Installers on snowy and windy roofs need a monocrystalline solar module that two people can carry up, fasten and plug into its neighbours. It turns sunlight into direct current for a string of like modules feeding one inverter. It stays outdoors for decades, and shade from a chimney must not stop the string.

It is a commodity, bought by the watt, so low cost matters greatly. We expect to sell 300,000 a year.

The roof rails are 40 mm wide and cross behind the module's width, with bolt channels that accept M8 bolts at any point along them. Ordinary sites have two, 495 mm either side of the module's middle. Snow sites add two more, 625 mm either side. Fitters use ring spanners. Exposed metal is earthed with an M4 bolt and toothed washer.

| Need | Target or limit |
|---|---|
| Output in full sun, cells at 25 °C | at least 270 W |
| Working voltage, cells at 25 °C | 28 to 36 V |
| One cell fully shaded | at most half the output lost |
| String voltage | 1000 V DC; at least 14 mm along any joint from live parts to the outside |
| Size, everything included | at most 1850 x 1100 x 45 mm |
| Mass | at most 22 kg |
| Snow, four roof rails | 5400 Pa |
| Wind, two roof rails | 2400 Pa, either way |
| Leads | two, at least 800 mm each, with 4 mm locking connectors to IEC 62852 |
| Temperature | -40 to 85 °C |
| Electrical enclosure and connectors | IP67 |

# The design

**What the roof and the string ask**

At 1650 x 992 mm, the size reached below, snow presses with 5400 x 1.65 x 0.992 = 8.8 kN. Wind lifts with 3.9 kN, or about 980 N on each of four bolts. Glass will dominate the mass, and the voltage window will set the number of cells.

**Design decisions**

1. **Sixty cells, six by ten.** I buy 156.75 mm cells giving 0.555 V at 9.4 A. Sixty in series give 33.3 V and 313 W. Fifty-four would leave about 271 W, one watt above the limit, which any spread in the cells would use up. Seventy-two would work at about 38 V, too high. Five columns of twelve would make the cell field 1906 mm long, also too much. Six columns of ten fit, and an even number of columns brings both poles to the same end.

2. **Five thin tabs per cell.** Each tinned copper tab is 1 x 0.2 mm and carries 9.4 / 5 = 1.9 A. A 152 mm lap has 13 mΩ; with current building up along it, it loses I²R/3 = 16 mW. The 600 laps lose 9.4 W. Tabs twice as wide would save half of that, but shade another 5 / 156.75 = 3.2% of each cell, about 10 W. With buses, lead-outs and cables I estimate 12 W lost, leaving 301 W at 32 V.

3. **Three bypass groups.** A bypass switch across each pair of columns spans 20 cells. One shaded cell then leaves (22.2 - 0.1) V x 9.4 A - 12 W = 196 W, a loss of 35%. Two switches across 30 cells each would lose just over half.

4. **End poles cross behind the top buses.** The buses end 17.1 mm from the glass edge, so a second 6 mm row outside them would break the 14 mm limit unless the glass grew. Two 8 x 0.2 mm ribbons instead run behind the long buses, on a polyester strip that keeps them apart while the encapsulant is molten. Four lead-outs continue behind the top row of cells to the box.

5. **One pane of glass and a film back.** The stack is 3.2 mm tempered glass, 0.5 mm EVA, 0.2 mm cells, 0.7 mm EVA and 0.3 mm polyester backsheet: 4.9 mm. The glass weighs 12.97 kg. A 4 mm pane would bring the module to about 23 kg, and two 2 mm panes without the backsheet to about 22.5 kg. Both miss the limit. The front film leaves 0.3 mm between tabs and glass. A 0.7 mm patch covers strip and lead-outs, so the backsheet rises 0.8 mm there.

6. **A 40 mm deep box-section frame.** The rails are 6063-T6 aluminium: an 11 mm face, two 1.4 mm walls round a 9.2 mm chamber, and a 32 x 2 mm flange. A short rail takes a triangular 1330 N of snow: 1330 x 992 / 6 = 220 N·m. With the bonded glass keeping the rail from bending sideways, its section modulus of about 1750 mm³ gives 126 MPa, against a guaranteed yield of 170 MPa. The same section 30 mm deep would see about 205 MPa, too much. A long rail on four supports sees about 190 N·m at its inner bolt slots, which lower the modulus to about 1650 mm³: 115 MPa.

7. **Glass floats in silicone.** The lip laps the glass by 8 mm, with 0.4 mm of silicone in front and behind and 1.6 mm at the edge. At -40 °C the long rail shrinks on the glass by 14e-6 x 1650 x 60 / 2 = 0.7 mm an end, so the glass stays off the metal. A gutter under the lip takes spare sealant.

8. **Corners pressed, then locked.** Toothed aluminium keys enter the chambers, and beads in the chamber hold them within 0.05 mm a side in depth. The inner wall is lanced in behind each key's last tooth. This locks the corner and bares metal, to bond all four rails for earthing; the resistance from rail to rail is to be tested.

9. **Bolts clear of wall and box.** Eight 9 x 14 mm slots lie 23 mm in from the outside, 11 mm from the rail's inner wall, which leaves room for a ring spanner. The box sits above the outer roof rail, 60 mm clear of it, so sagging glass cannot press the box onto it.

10. **A potted box with a plain lid.** Schottky diodes would each make 0.45 x 9.4 = 4.2 W. With all three conducting at 85 °C, I estimate that their terminals would reach 162 °C, and the PC posts under these soften near 145 °C. I therefore buy electronic bypass switches in the same TO-263 package, though they cost more. They drop at most 0.1 V and make 0.1 x 9.4 = 0.94 W each. The terminals then reach about 85 + (162 - 85) x 0.1 / 0.45 = 102 °C, which suits the posts and the cable's insulation, good for about 120 °C. A gasketed box full of air would seal, but cool the switches poorly. I solder them under four 26 x 52 mm copper terminals, 0.6 mm above the case floor, and fill the box with heat-conducting silicone to 12.5 mm. That also seals it. The lid only covers, and needs a screwdriver to open; notches in the case's rim let water out from under it.

11. **Glands that seal and grip.** A nut pushes a collet, which squeezes a rubber sleeve onto the cable and bites 0.3 mm into the jacket. The weld inside is spared the pull.

**Making 300,000 a year**

- Rails: extruded from one die, mitred, anodised, then holed, so the earth holes are bare metal.
- Keys: extruded and sawn, with the teeth along the extrusion.
- Tabs and ribbons: formed from spooled tinned copper, with shallow 20° steps.
- Films and backsheet: cut 8 mm oversize, laminated, trimmed along the glass.
- Case and lid (flame-retardant PC), collets and nuts (PA6 V0): injection moulded with draft.
- Terminals: stamped and tinned.
- Gland sleeves: EPDM tube, sawn.
- Bought: glass, cells, 15 A 30 V electronic bypass switches, 4 mm² cable, connectors.

**Putting it together**

1. Solder cells and tabs into strings, then add the buses.
2. Lay up glass, front film, cells, rear film and strip. Solder cross ribbons and inner lead-outs to the buses through the windows, and the outer lead-outs to the cross ribbons.
3. Add patch and backsheet, laminate at 145 °C, trim, and raise the lead-outs.
4. Press keys into the short rails. Run silicone into all grooves, press on the long rails, then the short ones, and lance the corners.
5. Solder bypass switches to terminals in a jig, away from the plastic, and heat-stake them into the case.
6. Thread and weld the cables, then tighten the gland nuts.
7. Stick on the box, solder the lead-outs, pot, cure, and snap on the lid.
8. Test output and insulation, and label.

**Against the brief**

| Target | Verdict |
|---|---|
| Output | met by calculation: 301 W |
| Voltage | met: 32 V |
| Shaded cell | met by calculation: 35% lost |
| 14 mm to the outside | missed at the cables: from the bare strands it is 4.9 mm along the jacket to the case's wall and 0.6 mm up to the top of the potting, which can be wet under the loose lid, so 4.9 + 0.6 = 5.5 mm; the gland end of case, lid and pad must move out 10 mm, for 15.5 mm. At the glass sides it is 14.6 mm as drawn, which leaves 0.6 mm for columns laid out of place: their tolerance must be worked out, or the column pitch cut from 160 to 159 mm, for 17.1 mm. Met under the box: 16.4 mm with the lead-outs centred in their slits; if one touches its slit's outer edge, 15.0 mm, which leaves 1 mm for a box stuck on out of place. Slits 2 mm nearer the pad's edge would leave 13.0 mm there |
| 1000 V insulation | to be tested |
| Size | met: 1650 x 992 x 40 mm; box and plugs lie within the depth |
| Mass | met: about 20 kg |
| Snow | rails hold: 126 MPa against 170 MPa; glass, its sag and the corners to be tested |
| Wind | to be tested, above all the 2 mm flange at the bolts |
| Leads and connectors | met: 900 mm, IEC 62852 type |
| Roof rails, M8, M4 earth | met: slots at 495 and 625 mm, 4.2 mm earth holes |
| -40 to 85 °C | to be tested, above all at 85 °C with all three bypass switches conducting; I estimate the terminals at 102 °C and, at about 2 K/W, the hottest junction at 102 + 0.94 x 2 = 104 °C, rated 125 °C |
| IP67 | to be tested |
| Decades outdoors | not shown: laminate, frame sealant and box have yet to go through damp heat, temperature cycles and ultraviolet light |
| Low cost | not costed: the cost per watt, electronic bypass switches included, must be worked out before release |

I accept two weak spots. Full snow load needs all eight bolts. Laminate and potted box cannot be repaired; the connectors can be replaced.

A third I cannot accept: the short joint along the cables in the box. The model that follows does not yet have the longer case, lid and pad, and this holds up its release.

design.py (build123d, millimetres) builds the pieces and their assembly, and ends with product, the parts list, where each made piece names the folder of its shop programs.

FILE: design.py
"""Framed 60-cell monocrystalline solar module, 300 W, 32 V, 9.4 A, for systems to 1000 V with a 15 A string fuse."""
from functools import cache
from math import radians, tan

from build123d import *


# The module is laid out face down: x across, y down its length, z back from the frame's face.
LENGTH, WIDTH = 1650, 992
DEPTH = 40

# Cells: M2 wafers, whose corners remain from the round ingot
CELL, INGOT = 156.75, 210
CELL_T = 0.2
COLUMNS, ROWS, COLUMN_PITCH, ROW_PITCH = 6, 10, 160, 159
FIELD = (ROWS - 1) * ROW_PITCH + CELL

# Ribbons
TABS, TAB_PITCH, TAB_W = 5, 31.2, 1  # the tabs of a cell share its current: 1.9 A each
TAB_LAP = 152  # soldered along each cell
TAB_T, BUS_T = 0.2, 0.4
STEP_ANGLE, RIBBON_R = 20, 0.5  # where a ribbon steps from one layer to the next
BUS_W, BUS_GAP = 6, 5
SHORT_BUS = 134
LONG_BUS = SHORT_BUS + COLUMN_PITCH
BUS_Y = FIELD / 2 + BUS_GAP + BUS_W / 2
LEAD_W, LEAD_T = 8, 0.2  # lead-outs and cross ribbons
INNER_X, OUTER_X = 23, 40  # the lead-outs run between the tabs of the two middle cells
STRIP_L, STRIP_W, STRIP_T, STRIP_OVER = 700, 108, 0.1, 8
SOLDER_WINDOW = (18, 10)  # in rear film and strip, where inner lead-outs and cross ribbons are soldered to the buses

# Laminate
GLASS_T, BACK_T = 3.2, 0.3
FRONT_T, REAR_T, PATCH_T = 0.5, 0.7, 0.7  # EVA films; melted, they leave 0.3 or more between ribbons and glass or backsheet
SWELL, SWELL_RUN = STRIP_T + PATCH_T, 2.5  # the backsheet rides over strip and patch, which reach under the whole box
TRIM = 8  # films and backsheet are laid this much beyond the glass and trimmed after lamination
GLASS_INSET, SEALANT = 3, 0.4
PANE = (WIDTH - 2 * GLASS_INSET, LENGTH - 2 * GLASS_INSET)
SLIT = (12, 3)  # round each lead-out
LABEL, LABEL_R, LABEL_T, LABEL_AT = (120, 70), 3, 0.1, (240, -560)

# Frame
FACE = 11
LIP_BEVEL, GROOVE_LEAD = 0.6, (1, 0.5)
GUTTER_X, GUTTER_R, GUTTER_DEPTH = 7.5, 2, 0.8  # under the lip, for spare sealant
WALL, LIP, CHAMBER, FLANGE, FLANGE_T, RAIL_R = 1.4, 2.4, 9.2, 32, 2, 0.4  # the shelf is as thick as the lip
SLOT_W, SLOT_L, SLOT_IN = 9, 14, 23  # M8 bolts, with room for a ring spanner
SLOT_SPANS = (990, 1250)  # the inner four for 2400 Pa, all eight for 5400 Pa; no roof rail passes behind the box or its glands
EARTH_D, DRAIN_D, DRAIN_END = 4.2, 5, 65
KEY_LEG, KEY_WALL, KEY_WEB, KEY_HOLLOW, KEY_LEAD = 50, 2.2, 1.4, (10, 47), 6
KEY_BITE, KEY_TIGHT = 0.4, 0.08  # the teeth stand on a bowed web that gives: their interference as extruded (each section +-0.15) and as pressed in
KEY_GAP, KEY_PLAY, BEAD_R, BEAD_PITCH = 0.5, 0.05, 1, 6.2  # beads in the chamber hold the key level, and are shaved if it is tight
TEETH, TOOTH_FIRST, TOOTH_PITCH, TOOTH_H, TOOTH_RAMP, TOOTH_LAND = 5, 37, 4, 0.8, 1.5, 0.6
TOOTH_LAST = TOOTH_FIRST - (TEETH - 1) * TOOTH_PITCH - TOOTH_LAND
LANCE_L, LANCE_W = 5, 8

# Depths
Z_GLASS = LIP + SEALANT
Z_FRONT = Z_GLASS + GLASS_T
Z_REAR = Z_FRONT + FRONT_T + CELL_T  # the cells' backs
Z_BACK = Z_REAR + REAR_T
Z_SKIN = Z_BACK + BACK_T
Z_SHELF = Z_SKIN + SEALANT
Z_KEY = Z_SHELF + LIP + KEY_GAP
KEY_H = DEPTH - FLANGE_T - KEY_GAP - Z_KEY

# Junction box, about the middle of its underside: the potting seals it and carries the bypass switches' heat, the lid only covers it
BOX_W, BOX_L, BOX_H, BOX_R, BOX_WALL, DRAFT = 124, 80, 17, 8, 2, 0.6
BOX_Y, PAD_T, PAD_INSET = -745, 1, 0.5
Z_BOX = Z_SKIN + SWELL + PAD_T
PARTING, POTTING_Z = 9, 12.5  # the parting is also the height of the glands
WINDOW, WINDOW_R, WINDOW_X, WINDOW_Y = (34, 8), 2, (INNER_X + OUTER_X) / 2, -23  # lead-outs lie 16 inside the pad's edge, or 15 if one touches its slit's
SPRUE_RELIEF = 8  # in the pad, round the stub of the case's sprue
RIBS, RIB_PITCH, RIB_T, RIB_OUT, WEEP = 3, 8, 1.5, 2, (8, 1.5)
EAR_Y, EAR_W, EAR_T, EAR_BAR, EAR_LEAD, EAR_FLARE, BLADE = 21, 20, 3, 3.5, 1.7, 1, (1.2, 4.5)
LID_T, LID_SINK, LID_SLOPE, LID_GAP = 2, 3, 20, 0.3
ARM_W, ARM_T, ARM_OUT, ARM_LEAN, BARB, BARB_H, ARM_PLAY = 12, 1.2, 4.4, 0.15, 0.7, 3, 0.1
LID_PLAY = 0.15  # between barbs and ears
REACH = BOX_H - PARTING + LID_PLAY
TERMINAL_W, TERMINAL_L, TERMINAL_T, TERMINAL_GAP, TERMINAL_R = 26, 52, 0.5, 3, 1  # one size, so that the switches are cooled alike
TERMINAL_X = [(t - 1.5) * (TERMINAL_W + TERMINAL_GAP) for t in range(4)]
TERMINAL_Y = WINDOW_Y + (WINDOW[1] + TERMINAL_L) / 2
SWITCH_X = [x + (TERMINAL_W + TERMINAL_GAP) / 2 for x in TERMINAL_X[:3]]
LEAD_LAP, PILOT_D = 8, 3
WELD_Y, WELD_PAD, WELD_H, ELECTRODE_D = 21, (3, 6), 0.5, 8  # the lower electrode comes up through the case's floor
SEAT_D, SEAT_Z, POST_D, POST_Y, POST_SLOT = 4.5, 7, 2.5, 10, (3.6, 2.8)  # the slots take +-0.55 along the switch strip
POST_PROUD, HEAD_D, HEAD_H = 4, 4.8, 1  # before and after staking
THREAD, PITCH, SPIGOT_L, SPIGOT_BORE = 14, 1.5, 12, 6.4  # M14 x 1.5
SLEEVE_D, SLEEVE_L, POCKET_L, SLEEVE_SQUEEZE = 9, 8, 10, 1.5  # the sleeve at its free size, and how far it is pushed into the taper
POCKET_D, TAPER_ANGLE = 9.2, 20  # the pocket ends in a taper, which closes the sleeve on the cable and leaves it room to bulge
TAPER_L = (POCKET_D - SPIGOT_BORE) / 2 / tan(radians(TAPER_ANGLE))
NOSE_D, NOSE_L, COLLAR_D, COLLAR_T, LUG, LUG_PLAY = 8.8, POCKET_L - SLEEVE_L + SLEEVE_SQUEEZE, 12, 1.5, (2.2, 2.5), 0.2
FINGERS, FINGER_GAP, FINGER_D, CONE_Z, CONE_ANGLE, FINGER_END = 6, 1, 9, 6, 20, 8.5
CLAW_Z, CLAW_LAND, CLAW_BITE = 6.5, 0.5, 0.3
NUT_D, NUT_AF, NUT_THREAD, NUT_END, NUT_WALL = 18, 14, 9.5, 10.5, 2
CABLE_D, TAPE_Y, CABLE_RUNS = 5.7, (-470, 100), (24, 222, 572, 106)  # 4 mm2, 900 long from the gland

# Connectors
PLUG_D, PLUG_NUT, FEMALE_L, MALE_L, LATCH_L, PLUG_Y = 18.8, 18, 18, 36, 9, 200
BARREL_D, BARREL_L, STEP_D, STEP_L, SOCKET_D = 8, 22.5, 9.2, 4.5, 5  # PV female
SHROUD_D, MOUTH_D, MOUTH_L, BORE_D, BORE_L, PIN_D, PIN_L = 12, 9.7, 5, 8.1, 23, 4, 9  # PV male

# Places
SLIT_Y = BOX_Y + WINDOW_Y
LEAD_DROP = BUS_Y + SLIT_Y  # from the top buses to the box's windows
LEAD_RISE = Z_BOX + SEAT_Z + TERMINAL_T + LEAD_T / 2 - Z_REAR
LEAD_FOLD = WINDOW[1] / 2 + LEAD_LAP
COLUMN_X = [(c - (COLUMNS - 1) / 2) * COLUMN_PITCH for c in range(COLUMNS)]
ROW_Y = [(r - (ROWS - 1) / 2) * ROW_PITCH for r in range(ROWS)]
TAB_X = [(t - (TABS - 1) / 2) * TAB_PITCH for t in range(TABS)]
# Strings run down and up in turn, each from its minus end; the module's plus is on the right.
STRINGS = [[Pos(x, 0) * Rot(0, 0, 180 * c) * Pos(0, y) for y in ROW_Y] for c, x in enumerate(COLUMN_X)]
LONG_BUSES = [(x * COLUMN_PITCH, y * BUS_Y) for x, y in ((-1, -1), (1, -1), (-2, 1), (0, 1), (2, 1))]
SHORT_BUSES = [(COLUMN_X[0], -BUS_Y), (COLUMN_X[-1], -BUS_Y)]
CROSS_X = COLUMN_X[-1] - SHORT_BUS / 2 + LEAD_W / 2  # where a cross ribbon lies on its short bus
SOLDER_PLACES = [(x, -BUS_Y) for x in (-CROSS_X, -INNER_X, INNER_X, CROSS_X)]
SLIT_PLACES = [(x, SLIT_Y) for x in (-OUTER_X, -INNER_X, INNER_X, OUTER_X)]
STRIP_Y = STRIP_W / 2 - STRIP_OVER - BUS_Y
TAB_END = BUS_Y + BUS_W / 2 - 0.5 - ROW_Y[-1]  # from the middle of a string's last cell
SLOTS = sorted((side * span / 2, SLOT_IN) for span in SLOT_SPANS for side in (-1, 1))
SIDES = [Rot(0, 0, a) * Pos(0, -(WIDTH if a % 180 else LENGTH) / 2) for a in (0, 90, 180, 270)]
POSTS = [(x, TERMINAL_Y + side * POST_Y) for x in TERMINAL_X for side in (-1, 1)]
SWITCHES = [Pos(x, TERMINAL_Y, SEAT_Z) * Rot(180, 0, 0) for x in SWITCH_X]  # under the terminals
GLAND_X = TERMINAL_X[::3]
GLANDS = [Plane((x, BOX_L / 2, PARTING), x_dir=(1, 0, 0), z_dir=(0, 1, 0)) for x in GLAND_X]
ARM_X = BOX_W / 2 + ARM_OUT  # outer face of the lid's arms
UP = (Align.CENTER, Align.CENTER, Align.MIN)


# ---- Laminate

def make_cell():
    """Its back, the plus pole, lies on z = 0; its front is the minus pole."""
    with BuildPart() as cell:
        with BuildSketch():
            Rectangle(CELL, CELL)
            Circle(INGOT / 2, mode=Mode.INTERSECT)
        extrude(amount=-CELL_T)
    return cell.part


def step(y, z0, z1):
    run = abs(z1 - z0) / tan(radians(STEP_ANGLE))
    return [(y - run / 2, z0), (y + run / 2, z1)]


# Middle lines (y, z) of the formed ribbons, from the plane of the cells' backs
TAB_BACK, TAB_FRONT = TAB_T / 2, -CELL_T - TAB_T / 2
ON_BUS, ON_STRIP = (BUS_T + LEAD_T) / 2, REAR_T + STRIP_T + LEAD_T / 2
ON_CROSS = ON_STRIP + LEAD_T
TAB_START = [(-TAB_LAP / 2, TAB_BACK), *step(ROW_PITCH / 2, TAB_BACK, TAB_FRONT)]
LINK_PATH = [*TAB_START, (ROW_PITCH + TAB_LAP / 2, TAB_FRONT)]
REAR_TAB_PATH = [*TAB_START, (TAB_END, TAB_FRONT)]
CROSS_PATH = [(-LEAD_W / 2, ON_STRIP), *step(CROSS_X - OUTER_X - LEAD_W / 2 - 1, ON_STRIP, ON_BUS), (CROSS_X - OUTER_X + LEAD_W / 2, ON_BUS)]
INNER_LEAD_START = [(-BUS_W / 2, ON_BUS), *step(BUS_W / 2 + 1, ON_BUS, ON_STRIP)]
OUTER_LEAD_START = [(-LEAD_W / 2, ON_CROSS), *step(LEAD_W / 2 + 1, ON_CROSS, ON_STRIP)]


def lead_path(start, folded=True):
    """Its tail goes up through the box's window, and is then folded onto the terminal and soldered from above."""
    tail = [(LEAD_DROP, LEAD_RISE), (LEAD_DROP + LEAD_FOLD, LEAD_RISE)] if folded else [(LEAD_DROP, LEAD_RISE + LEAD_FOLD)]
    return [*start, (LEAD_DROP, ON_STRIP), *tail]


def formed_ribbon(path, width, thickness):
    with BuildPart() as formed:
        with BuildLine(Plane.YZ):
            FilletPolyline(path, radius=RIBBON_R)
        with BuildSketch(Plane((0, *path[0]), x_dir=(1, 0, 0), z_dir=(0, 1, 0))):
            Rectangle(width, thickness)
        sweep()
    return formed.part


def make_link_tab():
    """From one cell's back to the next one's front."""
    return formed_ribbon(LINK_PATH, TAB_W, TAB_T)


def make_rear_tab():
    return formed_ribbon(REAR_TAB_PATH, TAB_W, TAB_T)


def make_front_tab():
    with BuildPart() as tab:
        with Locations((0, -TAB_END, -CELL_T - TAB_T)):
            Box(TAB_W, TAB_END + TAB_LAP / 2, TAB_T, align=(Align.CENTER, Align.MIN, Align.MIN))
    return tab.part


def ribbon(length, width, thickness):
    with BuildPart() as cut:
        Box(length, width, thickness)
    return cut.part


def make_long_bus():
    return ribbon(LONG_BUS, BUS_W, BUS_T)


def make_short_bus():
    return ribbon(SHORT_BUS, BUS_W, BUS_T)


def make_cross_ribbon():
    """From a short bus, behind a long one, to an outer lead-out."""
    return formed_ribbon(CROSS_PATH, LEAD_W, LEAD_T)


def make_inner_lead():
    """From a long bus, down behind the top row, and up into the box."""
    return formed_ribbon(lead_path(INNER_LEAD_START), LEAD_W, LEAD_T)


def make_outer_lead():
    return formed_ribbon(lead_path(OUTER_LEAD_START), LEAD_W, LEAD_T)


@cache
def circuit():
    """Cells and ribbons in their places, with the cells' backs on z = 0."""
    def lay(piece, places):
        return [place * piece for place in places]

    return {"cells": lay(make_cell(), [place for string in STRINGS for place in string]),
            "links": lay(make_link_tab(), [place * Pos(x, 0) for string in STRINGS for place in string[:-1] for x in TAB_X]),
            "front tabs": lay(make_front_tab(), [string[0] * Pos(x, 0) for string in STRINGS for x in TAB_X]),
            "rear tabs": lay(make_rear_tab(), [string[-1] * Pos(x, 0) for string in STRINGS for x in TAB_X]),
            "long buses": lay(make_long_bus(), [Pos(at) for at in LONG_BUSES]),
            "short buses": lay(make_short_bus(), [Pos(at) for at in SHORT_BUSES]),
            "cross ribbons": lay(make_cross_ribbon(), [Pos(side * OUTER_X, -BUS_Y) * Rot(0, 0, -90 * side) for side in (-1, 1)]),
            "inner leads": lay(make_inner_lead(), [Pos(x, -BUS_Y) for x in (-INNER_X, INNER_X)]),
            "outer leads": lay(make_outer_lead(), [Pos(x, -BUS_Y) for x in (-OUTER_X, OUTER_X)])}


def openings(size, places):
    with BuildSketch() as holes, Locations(places):
        SlotOverall(*size)
    return holes.sketch


def pane(thickness, swell=False):
    with BuildPart() as layer:
        Box(*PANE, thickness, align=UP)
        if swell:
            with BuildSketch(Plane.XY.offset(thickness)), Locations((0, STRIP_Y)):
                Rectangle(STRIP_L + 2 * SWELL_RUN, STRIP_W + 2 * SWELL_RUN)
            with BuildSketch(Plane.XY.offset(thickness + SWELL)), Locations((0, STRIP_Y)):
                Rectangle(STRIP_L, STRIP_W)
            loft(ruled=True)
    return layer.part


def make_glass():
    return pane(GLASS_T)


def melted(film):
    """EVA as it leaves the laminator: it has flowed round the cells and ribbons. The solder windows are drawn as cut."""
    with BuildSketch() as wafer:
        Rectangle(CELL, CELL)
        Rectangle(INGOT, INGOT, rotation=45, mode=Mode.INTERSECT)
    with BuildPart() as cured:
        add(film)
        with BuildSketch(), GridLocations(COLUMN_PITCH, ROW_PITCH, COLUMNS, ROWS):
            add(wafer.sketch)
        extrude(amount=-CELL_T, mode=Mode.SUBTRACT)
        with Locations([(x + tab, 0, -CELL_T / 2) for x in COLUMN_X for tab in TAB_X]):  # one channel for each line of tabs
            Box(TAB_W, 2 * (ROW_Y[-1] + TAB_END), CELL_T + 2 * TAB_T, mode=Mode.SUBTRACT)
        add(circuit()["long buses"] + circuit()["short buses"], mode=Mode.SUBTRACT)
    return cured.part


def make_front_film():
    return melted(Pos(0, 0, Z_FRONT - Z_REAR) * pane(FRONT_T))


def make_rear_film():
    """Lies on the back of every cell, in front of strip and lead-outs."""
    return melted(Pos(0, 0, -CELL_T) * (pane(CELL_T + REAR_T) - extrude(openings(SOLDER_WINDOW, SOLDER_PLACES), CELL_T + REAR_T)))


def strip_layer(thickness, holes):
    with BuildPart() as layer:
        with BuildSketch():
            with Locations((0, STRIP_Y)):
                Rectangle(STRIP_L, STRIP_W)
            add(holes, mode=Mode.SUBTRACT)
        extrude(amount=thickness)
    return layer.part


def make_strip():
    """Parts the lead-outs from the cells, and the cross ribbons from the long buses, even while the EVA is molten."""
    return strip_layer(STRIP_T, openings(SOLDER_WINDOW, SOLDER_PLACES))


def make_patch():
    """Bonds the backsheet to the strip. Drawn as cut: cross ribbons and lead-outs sink into it as it melts."""
    return strip_layer(PATCH_T, openings(SLIT, SLIT_PLACES))


def make_backsheet():
    """Laid flat, and pressed over the patch in the laminator; melt fills the wedge under its slope."""
    with BuildPart() as sheet:
        add(pane(REAR_T + BACK_T, swell=True))
        add(pane(REAR_T, swell=True), mode=Mode.SUBTRACT)
        extrude(openings(SLIT, SLIT_PLACES), REAR_T + BACK_T + SWELL, mode=Mode.SUBTRACT)
    return sheet.part


def make_label():
    with BuildPart() as label:
        with BuildSketch():
            RectangleRounded(*LABEL, LABEL_R)
        extrude(amount=LABEL_T)
    return label.part


# ---- Frame

def rail_section():
    """x inward from the outer wall, y back from the face: lip, groove, key chamber and flange."""
    inner, (run, flare) = 2 * WALL + CHAMBER, GROOVE_LEAD
    with BuildSketch() as section:
        Polygon((0, 0), (FACE - 2 * LIP_BEVEL, 0), (FACE, LIP_BEVEL), (FACE, LIP - flare), (FACE - run, LIP), (WALL, LIP),
                (WALL, Z_SHELF), (inner - run, Z_SHELF), (inner, Z_SHELF + flare),
                (inner, DEPTH - FLANGE_T), (FLANGE, DEPTH - FLANGE_T), (FLANGE, DEPTH), (0, DEPTH), align=None)
        with Locations((inner / 2, Z_KEY + KEY_H / 2)):
            Rectangle(CHAMBER, KEY_H + 2 * KEY_GAP, mode=Mode.SUBTRACT)
            fillet(section.vertices(), RAIL_R)
            with GridLocations(BEAD_PITCH, KEY_H + 2 * (KEY_PLAY + BEAD_R), 2, 2):
                Circle(BEAD_R)
        with Locations((GUTTER_X, LIP - GUTTER_DEPTH + GUTTER_R)):
            Circle(GUTTER_R, mode=Mode.SUBTRACT)
    return section.sketch


def drains(length):
    """At each end one for the chamber, and one for the trough behind its inner wall."""
    return [(side * (length / 2 - DRAIN_END), y) for side in (-1, 1) for y in (WALL + CHAMBER / 2, 2 * WALL + CHAMBER + DRAIN_D / 2 + 0.5)]


def mitred(section, length):
    with BuildPart() as bar:
        with BuildSketch(Plane.YZ):
            add(section)
        extrude(amount=length / 2, both=True)
        with BuildSketch():
            Polygon((-length / 2, 0), (length / 2, 0), (0, length / 2), align=None)
        extrude(amount=DEPTH, mode=Mode.INTERSECT)
    return bar.part


def mitred_rail(length, staked):
    with BuildPart() as rail:
        add(mitred(rail_section(), length))
        with Locations([(x, y, DEPTH) for x, y in drains(length)]):
            Hole(DRAIN_D / 2, FLANGE_T + KEY_GAP)
        if staked:  # the inner wall is lanced in behind each key's last tooth: this locks the corner and bares the metal for earthing
            tip = length / 2 - WALL - TOOTH_LAST
            for y, mode in ((WALL + CHAMBER, Mode.ADD), (2 * WALL + CHAMBER, Mode.SUBTRACT)):
                with BuildSketch(Plane.XY.offset(Z_KEY + KEY_H / 2)):
                    Polygon((tip, y), (tip, y - TOOTH_H), (tip + LANCE_L, y), align=None)
                    mirror(about=Plane.YZ)
                extrude(amount=LANCE_W / 2, both=True, mode=mode)
    return rail.part


def make_short_rail(staked=True):
    return mitred_rail(WIDTH, staked)


def make_long_rail(staked=True):
    with BuildPart() as rail:
        add(mitred_rail(LENGTH, staked))
        with BuildSketch(Plane.XY.offset(DEPTH)):
            with Locations(SLOTS):  # for ISO 4017 M8 bolts into the roof rails
                SlotOverall(SLOT_L, SLOT_W)
            with Locations((0, SLOT_IN)):  # for the earth lug's M4 bolt and toothed washer
                Circle(EARTH_D / 2)
        extrude(amount=-FLANGE_T, mode=Mode.SUBTRACT)
    return rail.part


def key_section(bow=KEY_TIGHT):
    """Two hollow legs, with teeth that lean against pulling out."""
    root, (near, far) = CHAMBER - TOOTH_H, KEY_HOLLOW
    tooth = [(TOOTH_RAMP, 0), (0, TOOTH_H), (-TOOTH_LAND, TOOTH_H), (-TOOTH_LAND, 0)]
    teeth = [(TOOTH_FIRST - n * TOOTH_PITCH + x, root + bow + y) for n in range(TEETH) for x, y in tooth]
    leg = [(KEY_LEG - KEY_LEAD, 0), (KEY_LEG, TOOTH_H), (KEY_LEG, root - TOOTH_H), (far, root), *teeth]
    with BuildSketch() as hollow:
        under = root - KEY_WEB
        Polygon((near, KEY_WALL), (far, KEY_WALL), (far, under), (TOOTH_FIRST, under + bow), (TOOTH_LAST, under + bow), (near, under), align=None)
        ends = hollow.vertices().group_by(Axis.X)
        fillet(ends[0] + ends[-1], 1.5)
        mirror(about=Plane((0, 0, 0), z_dir=(1, -1, 0)))
    with BuildSketch() as section:
        Polygon((TOOTH_H, 0), *leg, (root, root), *[(y, x) for x, y in reversed(leg)], (0, TOOTH_H), align=None)
        add(hollow.sketch, mode=Mode.SUBTRACT)
        with Locations((near / 2, near / 2)):
            Circle(near / 2 - KEY_WALL, mode=Mode.SUBTRACT)
    return section.sketch


def make_key():
    with BuildPart() as key:
        extrude(key_section(), KEY_H)
    return key.part


def make_edge_seal():
    with BuildSketch() as section:
        with Locations((WALL, LIP / 2)):
            Rectangle(FACE - WALL, Z_SHELF - LIP / 2, align=Align.MIN)
        with Locations((GLASS_INSET, Z_GLASS)):
            Rectangle(FACE, Z_SKIN - Z_GLASS, align=Align.MIN, mode=Mode.SUBTRACT)
        add(rail_section(), mode=Mode.SUBTRACT)
    with BuildPart() as seal:
        for side, length in zip(SIDES, (WIDTH, LENGTH) * 2):
            add(side * mitred(section.faces().sort_by(SortBy.AREA)[-1], length))
    return seal.part


# ---- Junction box

def box_outline(grow=0):
    with BuildSketch() as outline:
        RectangleRounded(BOX_W + 2 * grow, BOX_L + 2 * grow, BOX_R + grow)
    return outline.sketch


def windows():
    with BuildSketch() as holes:
        with Locations((-WINDOW_X, WINDOW_Y), (WINDOW_X, WINDOW_Y)):
            RectangleRounded(*WINDOW, WINDOW_R)
    return holes.sketch


def make_pad():
    with BuildPart() as pad:
        extrude(box_outline(-PAD_INSET) - windows(), PAD_T)
        Hole(SPRUE_RELIEF / 2)
    return pad.part


def box_room(top):
    """The inside of the case, from the backsheet's side of its floor up to z = top."""
    with BuildPart() as room:
        with BuildSketch(Plane.XY.offset(BOX_WALL)):
            add(box_outline(-BOX_WALL - 0.2))
        extrude(amount=top - BOX_WALL, taper=-DRAFT)
        fillet(room.edges().group_by(Axis.Z)[0], 1)
        extrude(windows(), BOX_WALL)
        with Locations([(x, TERMINAL_Y + WELD_Y) for x in GLAND_X]):
            Cylinder(ELECTRODE_D / 2, BOX_WALL, align=UP)
    return room.part


def gland_bore():
    with BuildPart() as bore:
        for diameter, floor in ((POCKET_D, SPIGOT_L - POCKET_L), (SPIGOT_BORE, -2 * BOX_WALL)):
            with BuildSketch(Plane.XY.offset(floor)):
                Circle(diameter / 2)
            extrude(amount=SPIGOT_L - floor, taper=-DRAFT)
        with Locations((0, 0, SPIGOT_L - POCKET_L - TAPER_L)):
            Cone(SPIGOT_BORE / 2, POCKET_D / 2, TAPER_L, align=UP)
        with Locations((0, 0, SPIGOT_L - LUG[1] - LUG_PLAY)):  # notches for the collet's lugs
            Box(LUG[0] + LUG_PLAY, THREAD + 1, LUG[1] + LUG_PLAY, align=UP)
    return bore.part


def ribs():
    with BuildSketch(Plane.XY.offset(PARTING)) as rows:
        with GridLocations(BOX_W, RIB_PITCH, 2, RIBS):
            Rectangle(2 * RIB_OUT, RIB_T)
        with GridLocations(2 * RIB_PITCH, BOX_L, RIBS, 2):
            Rectangle(RIB_T, 2 * RIB_OUT)
    return rows.sketch


def ear_window():
    """About the outer face of a lid's arm: a funnel for its tip, and a notch for a 4 mm screwdriver."""
    with BuildPart() as window:
        for z, flare in ((0, 0), (EAR_T - EAR_LEAD, 0), (EAR_T, EAR_FLARE)):
            with BuildSketch(Plane.XY.offset(z)), Locations((ARM_PLAY - ARM_T, 0)):
                Rectangle(2 * (ARM_T + flare), ARM_W + 1 + 2 * flare)
        loft(ruled=True)
        with Locations((ARM_PLAY, 0)):
            Box(2 * BLADE[0], BLADE[1], EAR_T, align=UP)
    return window.part


def make_case(staked=True):
    with BuildPart() as case:
        for height in (-PARTING, BOX_H - PARTING):
            extrude(Pos(0, 0, PARTING) * box_outline(), height, taper=DRAFT)
        for height in (-PARTING, POTTING_Z - PARTING):
            extrude(ribs(), height, taper=DRAFT)
        with BuildSketch(Plane.XY.offset(PARTING)), GridLocations(0, 2 * EAR_Y, 1, 2):  # ears for the lid's arms
            RectangleRounded(2 * (ARM_X + EAR_BAR), EAR_W, 1.5)
        extrude(amount=EAR_T)
        with Locations((0, 0, PARTING)), GridLocations(0, 2 * EAR_Y, 1, 2), PolarLocations(ARM_X, 2):
            add(ear_window(), mode=Mode.SUBTRACT)
        with Locations(GLANDS), Locations((0, 0, -1)):
            Cylinder(THREAD / 2, SPIGOT_L + 1, align=UP)
        add(box_room(BOX_H), mode=Mode.SUBTRACT)
        with Locations((0, 0, BOX_H - WEEP[1])):  # water under the lid runs out, whichever side is low
            Box(WEEP[0], BOX_L, WEEP[1], align=UP, mode=Mode.SUBTRACT)
            Box(BOX_W, WEEP[0], WEEP[1], align=UP, mode=Mode.SUBTRACT)
        with Locations(GLANDS):
            add(gland_bore(), mode=Mode.SUBTRACT)
        with Locations([(x, y, BOX_WALL) for x, y in POSTS]):
            Cone(SEAT_D / 2 + 0.1, SEAT_D / 2, SEAT_Z - BOX_WALL, align=UP)
        with Locations([(x, y, SEAT_Z) for x, y in POSTS]):
            Cylinder(POST_D / 2, TERMINAL_T, align=UP)
            with Locations((0, 0, TERMINAL_T)):
                if staked:
                    Cylinder(HEAD_D / 2, HEAD_H, align=UP)
                else:
                    Cone(POST_D / 2, POST_D / 2 - 0.1, POST_PROUD, align=UP)
    return case.part


def arm_lane():
    with BuildPart() as lane:
        with BuildSketch():
            Rectangle(4 * ARM_T, ARM_W)
        extrude(amount=-REACH - BARB_H, taper=DRAFT)
    return lane.part


def lid_dish():
    with BuildPart() as dish:
        extrude(Pos(0, 0, LID_T) * box_outline(-BOX_WALL - LID_GAP - 0.7 * LID_T), -LID_SINK, taper=LID_SLOPE)
    return dish.part


def make_lid():
    """Its rim lies on z = 0. Its sunk middle leads it into the case, and lies close to the potting to pass the heat on."""
    with BuildPart() as lid:
        with BuildSketch():
            add(box_outline())
            with GridLocations(0, 2 * EAR_Y, 1, 2):
                Rectangle(2 * (ARM_X - ARM_LEAN), ARM_W)
        extrude(amount=LID_T)
        fillet(lid.edges().group_by(Axis.Z)[-1], 1)
        extrude(box_outline(-BOX_WALL - LID_GAP), -LID_SINK, taper=LID_SLOPE)
        add(lid_dish(), mode=Mode.SUBTRACT)
        with BuildPart(mode=Mode.PRIVATE) as arm:
            with BuildSketch(Plane.XZ):
                Polygon((-ARM_LEAN, 0), (-ARM_LEAN - ARM_T, 0), (ARM_LEAN - ARM_T, -REACH - BARB_H), (-ARM_LEAN, -REACH - BARB_H),
                        (BARB, -REACH - 0.5), (BARB, -REACH), (0, -REACH), align=None)
            extrude(amount=ARM_W, both=True)
            add(arm_lane(), mode=Mode.INTERSECT)
        with GridLocations(0, 2 * EAR_Y, 1, 2), PolarLocations(ARM_X, 2):
            add(arm.part)
    return lid.part


def make_inner_terminal():
    """A heat spreader, with the lead-out soldered on its upper end; air leaves the potting by the round hole."""
    with BuildPart() as terminal:
        with BuildSketch():
            RectangleRounded(TERMINAL_W, TERMINAL_L, TERMINAL_R)
            Circle(PILOT_D / 2, mode=Mode.SUBTRACT)
            with GridLocations(0, 2 * POST_Y, 1, 2):
                SlotOverall(*POST_SLOT, mode=Mode.SUBTRACT)
        extrude(amount=TERMINAL_T)
    return terminal.part


def make_outer_terminal():
    """The cable's compacted strands lie along the raised pad and are resistance-welded to it."""
    with BuildPart() as terminal:
        add(make_inner_terminal())
        for z, mode in ((TERMINAL_T, Mode.ADD), (0, Mode.SUBTRACT)):
            with BuildSketch(Plane.XY.offset(z)), Locations((0, WELD_Y)):
                RectangleRounded(*(size + 2 * WELD_H for size in WELD_PAD), TERMINAL_R + WELD_H)
            extrude(amount=WELD_H, taper=45, mode=mode)
    return terminal.part


def make_switch():
    """Electronic bypass switch in a diode's TO-263 package: cathode tab toward +x, two anode legs toward -x."""
    with BuildPart() as switch:
        with Locations((0.8, 0, 0)):
            Box(9.2, 10, 4.4, align=(Align.MIN, Align.CENTER, Align.MIN))
            Box(10.4, 10, 1.3, align=(Align.MIN, Align.CENTER, Align.MIN))
        with BuildSketch(Plane.XZ.offset(-2.54), Plane.XZ.offset(2.54)):
            Polygon((-4, 0), (-1.6, 0), (-0.6, 2.4), (0.8, 2.4), (0.8, 2.9), (-0.9, 2.9), (-1.9, 0.5), (-4, 0.5), align=None)
        extrude(amount=0.5, both=True)
    return switch.part


def make_potting():
    with BuildPart() as potting:
        add(box_room(POTTING_Z))
        extrude(windows(), -PAD_T)
        extrude(Pos(0, -BOX_Y, -PAD_T) * openings(SLIT, SLIT_PLACES), -BACK_T - PATCH_T)
        add(make_case(), mode=Mode.SUBTRACT)
        for places, terminal in ((TERMINAL_X[1:3], make_inner_terminal()), (GLAND_X, make_outer_terminal())):
            with Locations([(x, TERMINAL_Y, SEAT_Z) for x in places]):
                add(terminal, mode=Mode.SUBTRACT)
        with Locations((0, -BOX_Y, Z_REAR - Z_BOX)):
            add(circuit()["inner leads"] + circuit()["outer leads"], mode=Mode.SUBTRACT)
        with Locations(SWITCHES):
            add(make_switch(), mode=Mode.SUBTRACT)
        with BuildSketch(*GLANDS):  # round the cables
            Circle(CABLE_D / 2)
        extrude(amount=TERMINAL_Y + (TERMINAL_L - BOX_L) / 2, mode=Mode.SUBTRACT)
    return potting.part.solids().sort_by(SortBy.VOLUME)[-1]


def make_gland_seal():
    with BuildPart() as sleeve:
        with BuildSketch():
            Circle(SLEEVE_D / 2)
            Circle(CABLE_D / 2, mode=Mode.SUBTRACT)
        extrude(amount=SLEEVE_L)
    return sleeve.part


def on_cone(z):
    """A point (r, z) of the cone between collet and nut; z counts from the spigot's end."""
    return FINGER_D / 2 - (z - CONE_Z) * tan(radians(CONE_ANGLE)), z


def collet_bore():
    r, claw = SPIGOT_BORE / 2, CABLE_D / 2 - CLAW_BITE
    with BuildPart() as bore:
        with BuildSketch(Plane.XZ):
            Polygon((0, -NOSE_L), (r + 0.1, -NOSE_L), (r, CLAW_Z), (claw, CLAW_Z), (claw, CLAW_Z + CLAW_LAND), (r - 0.1, FINGER_END), (0, FINGER_END), align=None)
        revolve(axis=Axis.Z)
    return bore.part


def make_gland_collet():
    """Its lugs enter first and keep it from turning; then its nose squeezes the sleeve. The cable spreads the fingers; the nut drives their claws back into the jacket."""
    with BuildPart() as collet:
        with BuildSketch(Plane.XZ):
            Polygon((0, -NOSE_L), (NOSE_D / 2 - 0.05, -NOSE_L), (NOSE_D / 2, 0), (COLLAR_D / 2, 0), (COLLAR_D / 2, COLLAR_T),
                    (FINGER_D / 2 + 0.1, COLLAR_T), on_cone(CONE_Z), on_cone(FINGER_END), (0, FINGER_END), align=None)
        revolve(axis=Axis.Z)
        with BuildSketch():
            Rectangle(LUG[0], COLLAR_D)
            Circle(COLLAR_D / 2, mode=Mode.INTERSECT)
        extrude(amount=-LUG[1])
        add(collet_bore(), mode=Mode.SUBTRACT)
        for n in range(FINGERS // 2):
            with BuildSketch(Plane.XY.offset(COLLAR_T)):
                Rectangle(COLLAR_D, FINGER_GAP, rotation=n * 360 / FINGERS)
            extrude(amount=FINGER_END, taper=-DRAFT, mode=Mode.SUBTRACT)
    return collet.part


def nut_room():
    mouth, throat = on_cone(CONE_Z - 1.5), on_cone(NUT_END - 1)
    with BuildPart() as room:
        with BuildSketch(Plane.XZ):
            Polygon((0, -NUT_THREAD), (THREAD / 2, -NUT_THREAD), (THREAD / 2, COLLAR_T), (mouth[0] + 0.1, COLLAR_T), mouth, throat,
                    (throat[0], NUT_END), (0, NUT_END), align=None)
        revolve(axis=Axis.Z)
    return room.part


def make_gland_nut():
    """Run down on the bench, before the box is stuck on, until it clamps the collet's collar on the spigot's end, z = 0."""
    with BuildPart() as nut:
        with BuildSketch(Plane.XY.offset(-NUT_THREAD)):
            Circle(NUT_D / 2)
        extrude(amount=NUT_THREAD + COLLAR_T + NUT_WALL, taper=DRAFT)
        fillet(nut.edges().group_by(Axis.Z)[-1], 0.6)
        with BuildSketch(Plane.XY.offset(COLLAR_T + NUT_WALL)):
            RegularPolygon(NUT_AF / 2, 6, major_radius=False)
        extrude(amount=NUT_END - COLLAR_T - NUT_WALL, taper=DRAFT)
        with Locations((0, 0, -NUT_THREAD)):
            Cone(NUT_AF / 2 - NUT_WALL + NUT_THREAD + NUT_END, NUT_AF / 2 - NUT_WALL, NUT_THREAD + NUT_END, align=UP, mode=Mode.INTERSECT)
        add(nut_room(), mode=Mode.SUBTRACT)
    return nut.part


# ---- Connectors: the locking 4 mm PV type of IEC 62852; the mating plane is z = 0

def make_plug_nut():
    """Cable nut with its collet and seal."""
    with BuildPart() as nut:
        Cylinder(PLUG_D / 2, PLUG_NUT, align=UP)
        chamfer(nut.edges().group_by(Axis.Z)[0], 3)
        with PolarLocations(PLUG_D / 2, 12, start_angle=15):
            Cylinder(0.8, PLUG_NUT, align=UP, mode=Mode.SUBTRACT)
        Hole(CABLE_D / 2)
    return nut.part


def make_female_plug():
    with BuildPart() as plug:
        with Locations((0, 0, -FEMALE_L)):
            Cylinder(7, FEMALE_L, align=UP)
        with Locations((0, 0, -4)):
            Cylinder(PLUG_D / 2, 4, align=UP)
        Cylinder(STEP_D / 2, STEP_L, align=UP)
        Cylinder(BARREL_D / 2, BARREL_L, align=UP)
        with Locations((0, 0, STEP_L / 2)):  # O-ring
            Torus(MOUTH_D / 2 - 0.75, 0.75)
        Cylinder(SOCKET_D / 2, BARREL_L - 1, align=UP, mode=Mode.SUBTRACT)
        Cylinder(PIN_D / 2 + 0.1, BARREL_L, align=UP, mode=Mode.SUBTRACT)
        with BuildSketch(Plane.XZ):  # latch arms
            Polygon((6.8, 0), (8, 0), (8, LATCH_L), (9, LATCH_L), (7.6, LATCH_L + 5), (6.8, LATCH_L + 5), align=None)
            mirror(about=Plane.YZ)
        extrude(amount=1.5, both=True)
    return plug.part


def make_socket():
    with BuildPart() as socket:
        with BuildSketch():
            Circle(SOCKET_D / 2)
            Circle(PIN_D / 2, mode=Mode.SUBTRACT)
        extrude(amount=BARREL_L - 1)
    return socket.part


def make_male_plug():
    with BuildPart() as plug:
        with Locations((0, 0, -MALE_L)):
            Cylinder(SHROUD_D / 2, MALE_L, align=UP)
            Cylinder(7, MALE_L - BORE_L, align=UP)
        with BuildSketch():  # bridges that the latch arms catch behind
            Rectangle(PLUG_D, 6)
            with GridLocations(SHROUD_D + 2.2, 0, 2, 1):
                Rectangle(2.2, 3.6, mode=Mode.SUBTRACT)
        extrude(amount=0.2 - LATCH_L)
        Hole(MOUTH_D / 2, MOUTH_L)
        Hole(BORE_D / 2, BORE_L)
    return plug.part


def make_pin():
    with BuildPart() as pin:
        with Locations((0, 0, -BORE_L)):
            Cylinder(PIN_D / 2, PIN_L, align=UP)
        fillet(pin.edges().group_by(Axis.Z)[-1], 1)
    return pin.part

if __name__ == "__main__":
    module = Pos(0, 0, LENGTH / 2) * Rot(-90, 0, 0)
    box = module * Pos(0, BOX_Y, Z_BOX)
    laminate = module * Pos(0, 0, Z_REAR)
    sides = [module * side for side in SIDES]
    corners = [side * Pos(WALL - (WIDTH, LENGTH)[n % 2] / 2, WALL, Z_KEY) for n, side in enumerate(sides)]
    glands = [box * plane.location * Pos(0, 0, SPIGOT_L) for plane in GLANDS]
    plugs = [module * Pos(x, PLUG_Y, Z_SKIN + PLUG_D / 2) * Rot(-90, 0, 0) for x in GLAND_X]
    male, female = plugs[0] * Pos(0, 0, PLUG_NUT + MALE_L), plugs[1] * Pos(0, 0, PLUG_NUT + FEMALE_L)
    laid = {name: [laminate * piece for piece in pieces] for name, pieces in circuit().items()}
    long_rail, short_rail, key = make_long_rail(), make_short_rail(), make_key()
    inner, outer, switch = make_inner_terminal(), make_outer_terminal(), make_switch()
    gland_seal, gland_collet, gland_nut = make_gland_seal(), make_gland_collet(), make_gland_nut()

    assembly = Compound(children=[
        *[side * long_rail for side in sides[1::2]],  # Long rail
        *[side * short_rail for side in sides[::2]],  # Short rail
        *[corner * key for corner in corners],  # Corner key
        module * make_edge_seal(),  # Edge seal-1
        module * Pos(0, 0, Z_GLASS) * make_glass(),  # Glass-1
        laminate * make_front_film(),  # Front encapsulant-1
        *laid["cells"],  # Cell
        *laid["links"],  # Link tab
        *laid["front tabs"],  # Front end tab
        *laid["rear tabs"],  # Rear end tab
        *laid["long buses"],  # Long bus
        *laid["short buses"],  # Short bus
        laminate * make_rear_film(),  # Rear encapsulant-1
        laminate * Pos(0, 0, REAR_T) * make_strip(),  # Insulating strip-1
        *laid["cross ribbons"],  # Cross ribbon
        *laid["inner leads"],  # Inner lead-out
        *laid["outer leads"],  # Outer lead-out
        laminate * Pos(0, 0, REAR_T + STRIP_T) * make_patch(),  # Encapsulant patch-1
        laminate * make_backsheet(),  # Backsheet-1
        module * Pos(*LABEL_AT, Z_SKIN) * make_label(),  # Rating label-1
        box * Pos(0, 0, -PAD_T) * make_pad(),  # Adhesive pad-1
        box * make_case(),  # Box case-1
        *[box * Pos(x, TERMINAL_Y, SEAT_Z) * inner for x in TERMINAL_X[1:3]],  # Inner terminal
        *[box * Pos(x, TERMINAL_Y, SEAT_Z) * outer for x in GLAND_X],  # Outer terminal
        *[box * place * switch for place in SWITCHES],  # Bypass switch
        box * make_potting(),  # Potting-1
        box * Pos(0, 0, BOX_H) * make_lid(),  # Box lid-1
        *[gland * Pos(0, 0, -POCKET_L - SLEEVE_SQUEEZE) * gland_seal for gland in glands],  # Gland seal
        *[gland * gland_collet for gland in glands],  # Gland collet
        *[gland * gland_nut for gland in glands],  # Gland nut
        male * make_male_plug(),  # Male connector-1
        male * make_pin(),  # Male contact-1
        plugs[0] * make_plug_nut(),  # Male connector nut-1
        female * make_female_plug(),  # Female connector-1
        female * make_socket(),  # Female contact-1
        plugs[1] * make_plug_nut(),  # Female connector nut-1
    ])

    def copies(name, numbers):
        return [f"{name}-{n}" for n in numbers]

    def cell_name(c, r):
        return f"Cell-{c * ROWS + r + 1}"

    def tabs(name, n):
        return copies(name, range(n * TABS + 1, (n + 1) * TABS + 1))

    def links(c, r):
        return tabs("Link tab", c * (ROWS - 1) + r)

    def made(folder, material, finish, **more):
        return {"folder": folder, "material": material, "finish": finish, **more}

    def point(place, *at):
        return list((place * Pos(*at)).position)

    columns = range(COLUMNS)
    buses = ["Short bus-1", *copies("Long bus", (3, 1, 4, 2, 5)), "Short bus-2"]  # from minus to plus
    feeds = ["Cross ribbon-1", "Long bus-1", "Long bus-2", "Cross ribbon-2"]
    leads = ["Outer lead-out-1", "Inner lead-out-1", "Inner lead-out-2", "Outer lead-out-2"]
    terminals = ["Outer terminal-1", "Inner terminal-1", "Inner terminal-2", "Outer terminal-2"]
    connectors = ["Male connector-1", "Female connector-1"]
    rails = ["Short rail-1", "Long rail-1", "Short rail-2", "Long rail-2"]
    PLUG_PARTS = {"connector": ("PC", "black plastic", 5), "contact": ("copper", "tin", 1), "connector nut": ("PC", "black plastic", 3)}
    FRONT, REAR, ABOVE, BELOW = [0, -1, 0], [0, 1, 0], [0, 0, 1], [0, 0, -1]

    def put(names, way=REAR, travel=40):
        return {"put": names, "from": way, "travel": travel}

    def lead_cable(pole, n, x, connector, plug):
        """Welded to the terminal, sealed and clawed in the gland, taped to the backsheet as shipped."""
        tape = {"by": "tape", "on": "Backsheet-1", "along": BELOW, "after": connector}
        return {"name": f"{pole} lead", "after": f"Gland nut-{n}",
                "ends": {"box": {"on": f"Outer terminal-{n}", "by": "weld", "at": point(box, x, TERMINAL_Y + TERMINAL_L / 2, PARTING), "out": BELOW},
                         "plug": {"on": connector, "drawn": connector.replace("-", " nut-"), "by": "MC4", "at": point(plug, 0, 0, 0), "out": ABOVE,
                                  "after": connector}},
                "holds": {"gland": {"by": f"Gland collet-{n}", "at": point(glands[n - 1], 0, 0, CLAW_Z), "along": BELOW},
                          "upper": {**tape, "at": point(module, x, TAPE_Y[0], Z_SKIN + CABLE_D / 2)},
                          "lower": {**tape, "at": point(module, x, TAPE_Y[1], Z_SKIN + CABLE_D / 2)}},
                "runs": [["box", *[v for run in zip(CABLE_RUNS, ("gland", "upper", "lower", "plug")) for v in run]]],
                "cables": [{"kind": "1x4 solar cable", "d": CABLE_D, "from": "box", "to": "plug", "cores": [[pole, "1", "1", "black", 9.4]]}]}

    stringing = [put([t for c in columns for t in tabs("Rear end tab", c)], FRONT)]
    for r in reversed(range(ROWS)):
        stringing += [put([cell_name(c, r) for c in columns], FRONT),
                      put([t for c in columns for t in (links(c, r - 1) if r else tabs("Front end tab", c))], FRONT)]

    product = {
        "name": "Monocrystalline solar module, 60 cells, 300 W",
        "yearly": 300000,
        "pieces": {
            "Long rail": made("long_rail", "aluminium 6063-T6", "aluminium", set=True),
            "Short rail": made("short_rail", "aluminium 6063-T6", "aluminium", set=True),
            "Corner key": made("corner_key", "aluminium 6063-T6", "aluminium", set=True),
            "Edge seal": made("edge_seal", "silicone", "white rubber"),  # sealant that cures in the groove
            "Glass": {"bought": "tempered low-iron solar glass 1644 x 986 x 3.2", "material": "glass", "finish": "clear", "grams": 12970},
            "Front encapsulant": made("front_film", "rubber", "clear"),  # the films and the patch: EVA, which melts and cross-links
            "Cell": {"bought": "monocrystalline solar cell M2 156.75 mm, 5 busbars, 0.555 V 9.4 A", "material": "silicon", "finish": "#16161c plastic", "grams": 11},
            "Link tab": made("link_tab", "copper ETP", "tin"),
            "Front end tab": made("front_tab", "copper ETP", "tin"),
            "Rear end tab": made("rear_tab", "copper ETP", "tin"),
            "Long bus": made("long_bus", "copper ETP", "tin"),
            "Short bus": made("short_bus", "copper ETP", "tin"),
            "Rear encapsulant": made("rear_film", "rubber", "white plastic"),
            "Insulating strip": made("strip", "polyester film", "white plastic"),
            "Cross ribbon": made("cross_ribbon", "copper ETP", "tin"),
            "Inner lead-out": made("inner_lead", "copper ETP", "tin", set=True),
            "Outer lead-out": made("outer_lead", "copper ETP", "tin", set=True),
            "Encapsulant patch": made("patch", "rubber", "white plastic"),
            "Backsheet": made("backsheet", "polyester film", "white plastic", set=True, flexible=True),  # faced with fluoropolymer
            "Rating label": made("label", "polyester film", "light grey plastic"),
            "Adhesive pad": made("pad", "foam", "white rubber"),  # closed-cell tape that seals by the adhesive on its faces
            "Box case": made("case", "PC V0", "black plastic", set=True, threads=[
                {"male": True, "d": THREAD, "pitch": PITCH, "from": point(g.location, 0, 0, SPIGOT_L), "to": point(g.location, 0, 0, 1)} for g in GLANDS]),
            "Inner terminal": made("inner_terminal", "copper ETP", "tin"),
            "Outer terminal": made("outer_terminal", "copper ETP", "tin"),
            "Bypass switch": {"bought": "electronic PV bypass switch 15 A 30 V, at most 0.1 V at 9.4 A, junction 125 C, TO-263", "material": "epoxy", "finish": "black plastic", "grams": 1.5},
            "Potting": made("potting", "silicone", "white rubber"),  # conducts 0.8 W/(m K)
            "Box lid": made("lid", "PC V0", "black plastic"),
            "Gland seal": made("gland_seal", "rubber EPDM", "black rubber"),
            "Gland collet": made("gland_collet", "PA6 V0", "black plastic"),
            "Gland nut": made("gland_nut", "PA6 V0", "black plastic", threads=[
                {"male": False, "d": THREAD, "pitch": PITCH, "from": [0, 0, -NUT_THREAD], "to": [0, 0, COLLAR_T]}]),
            **{f"{sex} {part}": {"bought": f"PV connector, {sex.lower()}, 4 mm, 1000 V 30 A, IP67", "material": material, "finish": finish, "grams": grams}
               for sex in ("Male", "Female") for part, (material, finish, grams) in PLUG_PARTS.items()},
        },
        "bodies": {"module": ["Long rail-1"]},
        "joins": [
            *[[t, cell_name(c, r + k), "solder"] for c in columns for r in range(ROWS - 1) for t in links(c, r) for k in (0, 1)],
            *[[t, on, "solder"] for c in columns for t in tabs("Front end tab", c) for on in (cell_name(c, 0), buses[c])],
            *[[t, on, "solder"] for c in columns for t in tabs("Rear end tab", c) for on in (cell_name(c, ROWS - 1), buses[c + 1])],
            *[[f"Cross ribbon-{n}", f"Short bus-{n}", "solder"] for n in (1, 2)],
            *[[lead, on, "solder"] for lead, *ends in zip(leads, feeds, terminals) for on in ends],
            *[[f"Bypass switch-{n + 1}", on, "solder"] for n in range(3) for on in terminals[n:n + 2]],
            *[[cell_name(c, r), f"{film} encapsulant-1", "glue"] for c in columns for r in range(ROWS) for film in ("Front", "Rear")],
            *[[f"{a}-1", f"{b}-1", "glue"] for a, b in (
                ("Front encapsulant", "Glass"), ("Rear encapsulant", "Front encapsulant"), ("Backsheet", "Rear encapsulant"),
                ("Insulating strip", "Rear encapsulant"), ("Insulating strip", "Encapsulant patch"), ("Backsheet", "Encapsulant patch"),
                ("Edge seal", "Glass"), ("Edge seal", "Backsheet"), ("Rating label", "Backsheet"),
                ("Adhesive pad", "Backsheet"), ("Box case", "Adhesive pad"), ("Potting", "Box case"))],
            # Sealant and potting are their own adhesive; the potting also sticks to backsheet, terminals and cables
            *[[rail, "Edge seal-1", "glue"] for rail in rails],
            *[[rails[n - k], f"Corner key-{n + 1}", how] for n in range(4) for k in (0, 1) for how in ("press", "stake")],
            *[["Box case-1", terminal, "stake"] for terminal in terminals],
            ["Box lid-1", "Box case-1", "snap"],
        ],
        "order": [
            {"group": "cell matrix", "steps": [*stringing, put(buses)]},
            {"put": ["Glass-1"]}, put(["Front encapsulant-1"]), put(["@cell matrix"]), put(["Rear encapsulant-1"]),
            put(["Insulating strip-1"]), put(feeds[::3]), put(leads), put(["Encapsulant patch-1"]), put(["Backsheet-1"]),
            # Laminated at 145 C and trimmed; the lead-outs lie flat on the backsheet in the laminator and are raised afterwards
            {"group": "top rail", "steps": [{"put": ["Short rail-1"]}, put(["Corner key-1"], [-1, 0, 0], 60), put(["Corner key-2"], [1, 0, 0], 60)]},
            {"group": "bottom rail", "steps": [{"put": ["Short rail-2"]}, put(["Corner key-3"], [1, 0, 0], 60), put(["Corner key-4"], [-1, 0, 0], 60)]},
            {"put": ["Edge seal-1"], "in_place": "poured"},  # dispensed as a bead in each groove, and shaped as the rails are pressed on
            put(["Long rail-1"], [1, 0, 0]), put(["Long rail-2"], [-1, 0, 0]), put(["@top rail"], ABOVE, 60), put(["@bottom rail"], BELOW, 60),
            {"group": "switch strip", "steps": [{"put": terminals}, put(copies("Bypass switch", (1, 2, 3)), FRONT)]},  # soldered in a jig, away from the plastic
            {"group": "box", "steps": [{"put": ["Box case-1"]}, put(["@switch strip"]),
                                       *[put(copies(f"Gland {part}", (1, 2)), BELOW) for part in ("seal", "collet", "nut")], put(["Adhesive pad-1"], FRONT)]},
            put(["@box"]),
            # The cables are threaded and welded before the nuts are tightened; the connectors come crimped on and hang by them alone
            *[put([f"{sex} {part}-1" for part in PLUG_PARTS]) for sex in ("Male", "Female")],
            {"put": ["Potting-1"], "in_place": "poured"},
            put(["Box lid-1"]), put(["Rating label-1"]),
        ],
        "harnesses": [lead_cable(*pole) for pole in zip(("Minus", "Plus"), (1, 2), GLAND_X, connectors, plugs)],
        "carries": [{"on": ["Glass-1"], "newtons": round(5400 * LENGTH * WIDTH / 1e6), "way": REAR}],  # 5400 Pa of snow
        "spec": {"size": [WIDTH, DEPTH, LENGTH], "grams": 20000, "volts": 32, "system_volts": 1000, "amps": 9.4, "watts": 300,
                 "ka": 0.01, "bil_kv": 12, "watts_lost": 12, "cooling": "natural air", "ip": "IP67",  # lost in ribbons and cables; IP67: box and connectors
                 "swap": {"pull": FRONT, "grip": "Long rail-1", "live": False, "tools": True},  # off load, though never dead in light
                 "mates": [["Male connector-1", "PV male"], ["Female connector-1", "PV female"],
                           *[[f"Long rail-{n}", face] for n in (1, 2) for face in ("mounting slots 9 x 14", "earth hole 4.2")]]},
        "stands": False,
        "mounted": ["Long rail-1", "Long rail-2"],
    }
